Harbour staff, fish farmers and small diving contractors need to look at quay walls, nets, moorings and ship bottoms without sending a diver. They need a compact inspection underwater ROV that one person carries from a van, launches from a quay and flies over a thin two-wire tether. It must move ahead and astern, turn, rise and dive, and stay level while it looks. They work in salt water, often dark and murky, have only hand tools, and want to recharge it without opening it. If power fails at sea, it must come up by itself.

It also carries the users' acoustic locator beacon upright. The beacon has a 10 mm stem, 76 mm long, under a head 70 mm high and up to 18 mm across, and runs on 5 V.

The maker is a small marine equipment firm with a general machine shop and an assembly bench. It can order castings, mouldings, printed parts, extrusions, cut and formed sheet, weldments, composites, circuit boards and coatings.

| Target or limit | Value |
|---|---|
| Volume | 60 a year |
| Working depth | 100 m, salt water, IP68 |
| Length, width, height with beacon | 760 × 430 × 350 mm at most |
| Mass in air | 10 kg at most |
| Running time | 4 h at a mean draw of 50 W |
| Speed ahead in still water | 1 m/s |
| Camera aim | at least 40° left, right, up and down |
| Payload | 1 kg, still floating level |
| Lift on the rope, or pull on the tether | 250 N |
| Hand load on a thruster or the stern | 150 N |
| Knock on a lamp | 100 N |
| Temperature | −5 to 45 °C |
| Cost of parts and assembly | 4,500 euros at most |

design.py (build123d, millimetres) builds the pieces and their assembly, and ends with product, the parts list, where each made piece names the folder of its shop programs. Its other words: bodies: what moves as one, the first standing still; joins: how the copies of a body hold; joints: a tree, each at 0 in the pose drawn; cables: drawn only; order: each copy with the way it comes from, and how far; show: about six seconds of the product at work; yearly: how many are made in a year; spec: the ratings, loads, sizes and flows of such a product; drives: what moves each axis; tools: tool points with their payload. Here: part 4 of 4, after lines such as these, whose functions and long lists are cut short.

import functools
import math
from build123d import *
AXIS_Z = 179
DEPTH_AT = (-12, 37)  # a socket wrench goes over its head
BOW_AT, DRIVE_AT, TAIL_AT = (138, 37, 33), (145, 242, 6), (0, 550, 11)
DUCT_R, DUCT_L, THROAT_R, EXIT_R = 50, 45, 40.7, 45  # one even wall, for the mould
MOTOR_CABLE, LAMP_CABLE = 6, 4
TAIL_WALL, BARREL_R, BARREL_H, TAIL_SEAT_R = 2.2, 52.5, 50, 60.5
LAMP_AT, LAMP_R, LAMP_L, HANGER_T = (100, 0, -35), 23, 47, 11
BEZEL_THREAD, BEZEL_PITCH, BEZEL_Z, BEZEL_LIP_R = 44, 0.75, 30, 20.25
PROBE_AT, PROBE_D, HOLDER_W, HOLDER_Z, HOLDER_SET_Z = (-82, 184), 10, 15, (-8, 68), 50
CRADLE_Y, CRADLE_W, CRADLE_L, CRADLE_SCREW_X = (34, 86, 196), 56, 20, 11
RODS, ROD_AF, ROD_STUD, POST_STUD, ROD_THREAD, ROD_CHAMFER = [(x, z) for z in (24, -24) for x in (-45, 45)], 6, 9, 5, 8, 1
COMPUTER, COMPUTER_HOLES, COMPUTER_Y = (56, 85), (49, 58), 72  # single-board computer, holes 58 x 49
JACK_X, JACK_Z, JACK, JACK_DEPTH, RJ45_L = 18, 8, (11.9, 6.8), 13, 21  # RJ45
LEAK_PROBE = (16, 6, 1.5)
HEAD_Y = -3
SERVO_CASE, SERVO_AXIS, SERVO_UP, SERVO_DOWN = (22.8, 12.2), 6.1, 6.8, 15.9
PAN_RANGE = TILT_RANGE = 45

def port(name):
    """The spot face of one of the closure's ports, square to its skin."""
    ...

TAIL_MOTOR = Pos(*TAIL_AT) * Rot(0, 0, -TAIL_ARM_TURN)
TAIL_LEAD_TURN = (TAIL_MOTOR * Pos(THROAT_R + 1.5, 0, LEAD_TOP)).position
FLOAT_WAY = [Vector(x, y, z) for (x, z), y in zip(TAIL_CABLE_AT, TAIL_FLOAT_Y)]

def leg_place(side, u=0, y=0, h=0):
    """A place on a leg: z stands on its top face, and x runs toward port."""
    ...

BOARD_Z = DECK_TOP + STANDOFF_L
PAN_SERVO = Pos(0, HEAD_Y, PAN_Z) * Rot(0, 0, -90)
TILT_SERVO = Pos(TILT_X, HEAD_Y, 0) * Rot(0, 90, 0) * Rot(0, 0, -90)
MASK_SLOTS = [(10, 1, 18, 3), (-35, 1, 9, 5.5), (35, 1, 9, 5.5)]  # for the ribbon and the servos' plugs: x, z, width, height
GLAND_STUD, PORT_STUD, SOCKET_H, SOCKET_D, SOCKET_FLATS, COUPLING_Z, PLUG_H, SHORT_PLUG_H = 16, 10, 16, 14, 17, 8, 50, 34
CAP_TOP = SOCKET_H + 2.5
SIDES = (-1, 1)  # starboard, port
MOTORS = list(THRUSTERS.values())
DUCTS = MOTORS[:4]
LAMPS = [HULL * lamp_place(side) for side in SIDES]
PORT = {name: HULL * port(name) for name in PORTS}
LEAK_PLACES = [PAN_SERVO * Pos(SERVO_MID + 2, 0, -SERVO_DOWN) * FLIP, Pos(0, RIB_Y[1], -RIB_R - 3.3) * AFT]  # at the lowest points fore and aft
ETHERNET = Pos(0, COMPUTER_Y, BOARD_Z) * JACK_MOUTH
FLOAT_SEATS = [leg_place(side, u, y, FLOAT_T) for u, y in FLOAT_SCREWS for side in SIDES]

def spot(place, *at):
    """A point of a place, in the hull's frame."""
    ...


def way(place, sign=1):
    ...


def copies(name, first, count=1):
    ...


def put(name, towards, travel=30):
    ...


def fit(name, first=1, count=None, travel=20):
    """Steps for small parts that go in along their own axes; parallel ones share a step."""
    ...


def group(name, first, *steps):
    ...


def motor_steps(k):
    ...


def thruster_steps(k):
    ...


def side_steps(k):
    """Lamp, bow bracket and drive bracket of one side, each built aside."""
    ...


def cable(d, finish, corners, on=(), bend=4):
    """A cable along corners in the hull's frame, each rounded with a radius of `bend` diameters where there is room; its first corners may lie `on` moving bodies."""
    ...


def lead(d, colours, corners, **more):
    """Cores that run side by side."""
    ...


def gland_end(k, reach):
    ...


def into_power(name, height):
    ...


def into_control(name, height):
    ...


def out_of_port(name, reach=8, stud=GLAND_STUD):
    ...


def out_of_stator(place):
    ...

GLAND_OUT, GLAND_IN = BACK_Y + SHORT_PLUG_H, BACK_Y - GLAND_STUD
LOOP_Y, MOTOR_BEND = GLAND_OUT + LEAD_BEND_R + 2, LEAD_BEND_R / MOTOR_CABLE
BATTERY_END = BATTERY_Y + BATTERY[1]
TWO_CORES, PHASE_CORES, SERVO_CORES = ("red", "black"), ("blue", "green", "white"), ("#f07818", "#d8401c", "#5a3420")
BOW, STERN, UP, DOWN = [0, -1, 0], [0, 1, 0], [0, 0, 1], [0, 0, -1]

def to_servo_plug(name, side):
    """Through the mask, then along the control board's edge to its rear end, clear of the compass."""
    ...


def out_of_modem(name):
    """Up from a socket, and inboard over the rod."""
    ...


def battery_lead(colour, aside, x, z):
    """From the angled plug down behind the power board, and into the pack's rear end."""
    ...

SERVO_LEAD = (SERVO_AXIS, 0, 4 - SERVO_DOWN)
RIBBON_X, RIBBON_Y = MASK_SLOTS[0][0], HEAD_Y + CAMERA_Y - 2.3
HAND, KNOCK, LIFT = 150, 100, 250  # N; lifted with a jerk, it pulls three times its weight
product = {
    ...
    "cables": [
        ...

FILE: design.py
        cable(MOTOR_CABLE, "black rubber", [*out_of_stator(TAIL_MOTOR), TAIL_LEAD_TURN, FLOAT_WAY[1], FLOAT_WAY[0] + (FLOAT_WAY[0] - FLOAT_WAY[1]).normalized() * 12, (-29, LOOP_Y - 2, 12),
                                            gland_end(4, LOOP_Y - 2), gland_end(4, GLAND_OUT)], bend=MOTOR_BEND),  # the loop lets the tail come off far enough to reach the plug
        cable(1.2, "black rope", [spot(port("tether"), *at) for at in ((2.6, 0, CAP_TOP + 0.7), (14, 0, CAP_TOP + 0.7), (14, 0, COUPLING_Z - 3), (9.5, 0, COUPLING_Z - 3))], bend=3.5),  # the cap's lanyard
        cable(5, "black rubber", [spot(port("probe"), 0, 0, PLUG_H), spot(port("probe"), 0, 0, PLUG_H + 11), (-77, 266, 119), (-89, 234, 105), (-88, 215, 44), (-87, 215, -34),
                                  (*PROBE_AT, -34), (*PROBE_AT, HOLDER_Z[0])], bend=3.2),
        battery_lead("red plastic", 2.5, -4, -27), battery_lead("black plastic", -2.5, -8, -35),
        cable(1.6, "brown plastic", [(22, BATTERY_END, -20), (22, 200, -20), (42, 202, -13), (42, 202, 10), (42, 140, 12), (36, 128, 36), *into_control("pack", 17)]),  # the pack's thermistor
        *lead(1.8, TWO_CORES, [*out_of_port("tether"), (-17, 228, 43), (-19, 200, 44), *into_power("charge", 38)]),
        *lead(1.8, ("yellow", "red"), [*out_of_port("switch", 16, PORT_STUD), (-5, 228, 42), (-6, 190, 42), *into_power("switch", 32)]),
        cable(2, "orange plastic", [*out_of_modem("tether"), (-24, 100, 49), (-23, 196, 49), (-22, 222, 43), *out_of_port("tether")[::-1]], bend=3),
        cable(2.5, "grey plastic", [*out_of_modem("Ethernet"), (-10, 122, 39), (JACK_X, 130, 36), (JACK_X, 152, 35), (JACK_X, 150, BOARD_Z + JACK_Z), spot(ETHERNET, 0, RJ45_L - JACK_DEPTH, 0)], bend=3.2),
        *lead(1.4, TWO_CORES, [*out_of_modem("5 V"), (-16, 112, 49), (4, 140, 54), (22, 170, 51), *into_power("modem", 34)]),
        cable(2, "green plastic", [*out_of_port("probe"), (-20, 255, 52), (11, 235, 52), (12, 216, 42), (12, 196, 43), (19, 110, 52), *into_control("probe", 30)]),
        cable(2, "white plastic", [(DEPTH_AT[0], GLAND_IN, DEPTH_AT[1]), (DEPTH_AT[0], 270, DEPTH_AT[1]), (-11, 225, 44), (-11, 150, 48), *into_control("depth", 26)]),
        cable(1.2, "black plastic", [spot(LEAK_PLACES[0], -LEAK_PROBE[0] / 2, 0, LEAK_PROBE[2] / 2), spot(LEAK_PLACES[0], -LEAK_PROBE[0] / 2 - 10, 0, LEAK_PROBE[2] / 2), (12, 20, -50), (38, 12, -22), (38, 12, 1),
                                     (38, 42, 1), (38, 42, 32), *into_control("fore leak", 13)]),
        cable(1.2, "yellow plastic", [spot(LEAK_PLACES[1], 0, -LEAK_PROBE[1] / 2, LEAK_PROBE[2] / 2), spot(LEAK_PLACES[1], 0, -LEAK_PROBE[1] / 2 - 9, LEAK_PROBE[2] / 2), (-40, 233, -44), (-55, 233, -20),
                                      (-52, 233, 0), (-52, 205, 0), (-52, 150, 12), (-35, 130, 12), (-34, 122, 33), (-27, 84, 42), *into_control("aft leak", 22)]),
        cable(4.5, "grey plastic", [*into_power("control", 38)[::-1], *into_control("power", 26)], bend=3.2),  # ten cores
        *lead(1.1, SERVO_CORES, [spot(PAN_SERVO, *SERVO_LEAD), spot(PAN_SERVO, SERVO_AXIS + 6, 0, SERVO_LEAD[2]), (17, -15, -50), (24, 6, -42), (29, -5, -20), (28, -3, -5), *to_servo_plug("pan", 1)]),
        *lead(1.1, SERVO_CORES, [spot(TILT_SERVO, *SERVO_LEAD), spot(TILT_SERVO, SERVO_AXIS + 4, 0, SERVO_LEAD[2]), (-9, -11.9, 12), (-27, -10, 11), (-28, -6, -27), (-32, 12, -24), *to_servo_plug("tilt", -1)],
              on=["camera"] * 3 + ["yoke"]),
        cable(0.4, "white plastic", [(0, RIBBON_Y, -13), (0, RIBBON_Y, -14.6), (0, HEAD_Y, -14.6), (4, 14, -23), (RIBBON_X, 27, -16), (RIBBON_X, 23, MASK_SLOTS[0][1]), (RIBBON_X, 37, MASK_SLOTS[0][1]),
                                     (RIBBON_X, 37, BOARD_Z + 10), (16, COMPUTER_Y + 12, BOARD_Z + 10), (16, COMPUTER_Y + 12, BOARD_Z + 7)], on=["camera"] * 3),  # the flat ribbon, by its middle line
    ],
    # The cables of motors and lamps are drawn through web, grommet and tail float as their units are built, and then get their plugs. All leads inside are plugged in before the hull tube goes on.
    # The closure's fittings go through their holes and nuts with single contacts on their leads; those of all but the motors click into their keyed housings afterwards.
    # The heat bridge's foot lies on thermal paste.
    # To open the hull: tail off, the plugs of bow units and probe out, the cables out of their hooks, the bridle's knots undone, four closure screws out.
    "order": [
        *(step for k in range(len(MOTORS)) for step in motor_steps(k)),
        *(step for k in range(len(DUCTS)) for step in thruster_steps(k)),
        *side_steps(0), *side_steps(1),
        group("tail", "Tail-1", put("Tether eye-1", UP, 90), *fit("Eye washer"), *fit("Eye nut"), put("Tail float-1", BOW, 190), put("@motor 5", UP, 90), *fit("Arm screw", 13, 4, 45)),
        group("probe unit", "Probe holder-1", *fit("Insert", 1, 1), put(["Probe-1", "Probe tip-1"], UP, 90), *fit("Probe screw")),
        group("hull tube", "Hull-1", put("Backup O-ring-1", BOW), put("Hull O-ring-1", BOW), put("Backup O-ring-2", STERN), put("Hull O-ring-2", STERN),
              *fit("Anode", 1, 1), *fit("Anode screw", 1, 1)),
        group("camera unit", "Camera cradle-1", *fit("Insert", 2, 1), put(["Servo case-2", "Servo output-2"], DOWN, 30), *fit("Servo screw", 3, 2), put("Camera-1", BOW), *fit("Camera screw")),
        group("camera head", "Camera bulkhead-1", {"put": ["Servo case-1", "Servo output-1"], "path": [[0, 0, 6], [18, 0, 0], [0, -40, 0]]}, *fit("Servo screw", 1, 2), put("Leak probe-1", DOWN, 10),
              put("Camera yoke-1", UP, 10), *fit("Horn screw", 1, 1), put("@camera unit", UP, 28), *fit("Horn screw", 2, 1, 10), put("Pivot screw-1", [-1, 0, 0], 12)),
        group("battery unit", "Battery-1", put("Battery saddle-1", BOW), put("Battery saddle-2", STERN), *fit("Insert", 3, 4)),
        group("deck unit", "Deck-1", *fit("Standoff"), *fit("Deck screw"), *fit("Board screw", 1, 6), put("@battery unit", DOWN), *fit("Tray screw", 5, 4),
              put(["Computer-1", "Tether interface-1", *copies("Lamp driver", 1, 2)], UP), *fit("Stack standoff"), *fit("Board screw", 11, 2), put("Control board-1", UP), *fit("Board screw", 13, 4)),
        group("power unit", "Power board-1", put("Battery socket-1", UP)),
        group("controller unit", "Heat bridge-1", put(copies("Speed controller", 1, 2), DOWN), put(copies("Speed controller", 3, 3), UP)),
        *(group(f"float {k + 1}", f"{name} float-1", put([f"Float sleeve-{n}" for n in range(k + 1, len(FLOAT_SEATS) + 1, 2)], way(leg_place(SIDES[k]), -1), 35)) for k, name in enumerate(("Starboard", "Port"))),
        group("skid unit", "Skid-1", put("@float 1", way(leg_place(-1))), put("@float 2", way(leg_place(1))),
              *fit("Float screw", 3, 4, 50), *fit("Washer", 8, 4), *fit("Float nut"), put("Crossbar-1", DOWN, 70), *fit("Float screw", 1, 2, 50), *fit("Washer", 7, 1), *fit("Accessory screw"),
              put("Ballast bar-1", way(leg_place(-1), -1)), put("Ballast bar-2", way(leg_place(1), -1)), *fit("Ballast screw", travel=35), *fit("Ballast spacer"), *fit("Ballast washer"), *fit("Ballast nut")),
        {"put": ["Rear closure-1"]},
        *fit("Anode", 2, 1), *fit("Anode screw", 2, 1),
        *fit("Port O-ring"), *fit("Motor socket"), *fit("Lamp socket"), *fit("Socket"), *fit("Probe socket"), put("Depth sensor-1", STERN), *fit("Penetrator nut", travel=110),
        put("Relief valve-1", way(PORT["vent"])), put("Main switch-1", way(PORT["switch"])), put("Bridle post-1", way(PORT["post"])), *fit("Lock nut", travel=13),
        *fit("Socket cap"), put("Bridle eye-1", way(PORT["post"])),
        {"put": ["Leak probe-2"], "path": [[0, 2, 0], [0, 0, 15], [0, -50, 0]]}, put("@controller unit", BOW, 110), *fit("Tray screw", 9, 2, 110), *fit("Phase plug", travel=50),
        put(copies("Tray post", 1, len(RODS)), BOW, 110), put("Rear bulkhead-1", BOW, 100), put(copies("Tray rod", 1, len(RODS)), BOW),
        put("@deck unit", BOW, 200), put("Heat pad-1", UP, 40), put("@power unit", UP, 40), *fit("Board screw", 7, 4, 40), put("Ethernet plug-1", STERN, 15), put("Battery plug-1", UP),
        put("@camera head", BOW), *fit("Tray screw", 1, 4, 40),
        put("@hull tube", BOW, 270), *fit("Closure screw"), put("Dome-1", BOW, 60), *fit("Washer", 1, 2), *fit("Dome screw"),
        put(copies("Cradle", 1, len(CRADLE_Y)), DOWN), put("@skid unit", DOWN, 60), put("Keel weight-1", DOWN, 12), *fit("Keel bush", travel=12),
        *fit("Washer", 3, 2), *fit("Keel screw", travel=32), *fit("Skid screw", 1, 2),
        put("@probe unit", [-1, 0, 0]), *fit("Bracket screw", 7, 2), put(["Probe plug-1", "Plug ring-1"], way(PORT["probe"])),
        put("@bow unit 1", [-1, 0, 0], 60), put("@bow unit 2", [1, 0, 0], 60), *fit("Bracket screw", 1, 6),
        put("@drive unit 1", [-1, 0, 0], 60), put("@drive unit 2", [1, 0, 0], 60), *fit("Bracket screw", 9, 4),
        *fit("Lamp plug"), *fit("Motor plug"), put("@tail", STERN, 45), *fit("Tail screw"), *fit("Tail side screw", travel=30),
        put("Crossbar-2", DOWN, 70), *fit("Washer", 5, 2), *fit("Skid screw", 3, 2),
    ],
    "show": [
        {"move": {"starboard bow thruster": -720, "port bow thruster": 720, "tail thruster": -720, "camera tilt": 30}, "seconds": 1.5, "steady": True},
        {"light": True, "seconds": 0.3},
        {"move": {"starboard drive thruster": 1080, "port drive thruster": -1080, "camera pan": PAN_RANGE, "camera tilt": 0}, "seconds": 1.5, "steady": True},
        {"move": {"starboard drive thruster": 1800, "port drive thruster": -360, "camera pan": -PAN_RANGE, "camera tilt": -TILT_RANGE}, "seconds": 1.5, "steady": True},
        {"move": {"starboard bow thruster": 0, "port bow thruster": 0, "tail thruster": 0, "camera pan": 0, "camera tilt": 0}, "seconds": 1.5, "steady": True},
    ],
    # 50 W is the mean draw, with the lamps at half. Mass and depth rating are estimates
    "spec": {"grams": 8500, "depth_m": 100, "volts": 14.8, "watts": 50, "run_hours": 4, "ip": 68, "use": "underwater, salt water", "celsius": [-5, 45], "ambient": 40,
             "loads": [{"on": "Lamp body-2", "newtons": KNOCK, "way": [-1, 0, 0], "at": list(spot(LAMPS[1], -LAMP_R, 0, BEZEL_Z))},
                       {"on": "Bridle eye-1", "newtons": LIFT, "way": UP}, {"on": "Tether eye-1", "newtons": LIFT, "way": STERN},
                       {"on": "Tail-1", "newtons": HAND, "way": DOWN, "at": [0, TAIL_AT[1] + BARREL_R - 3, AXIS_Z + BARREL_H]},
                       *({"on": f"Duct-{k + 1}", "newtons": HAND, "way": DOWN, "at": list(spot(MOTORS[k], 0, DUCT_R - 3, -DUCT_L / 3))} for k in (3, 1))]},
}
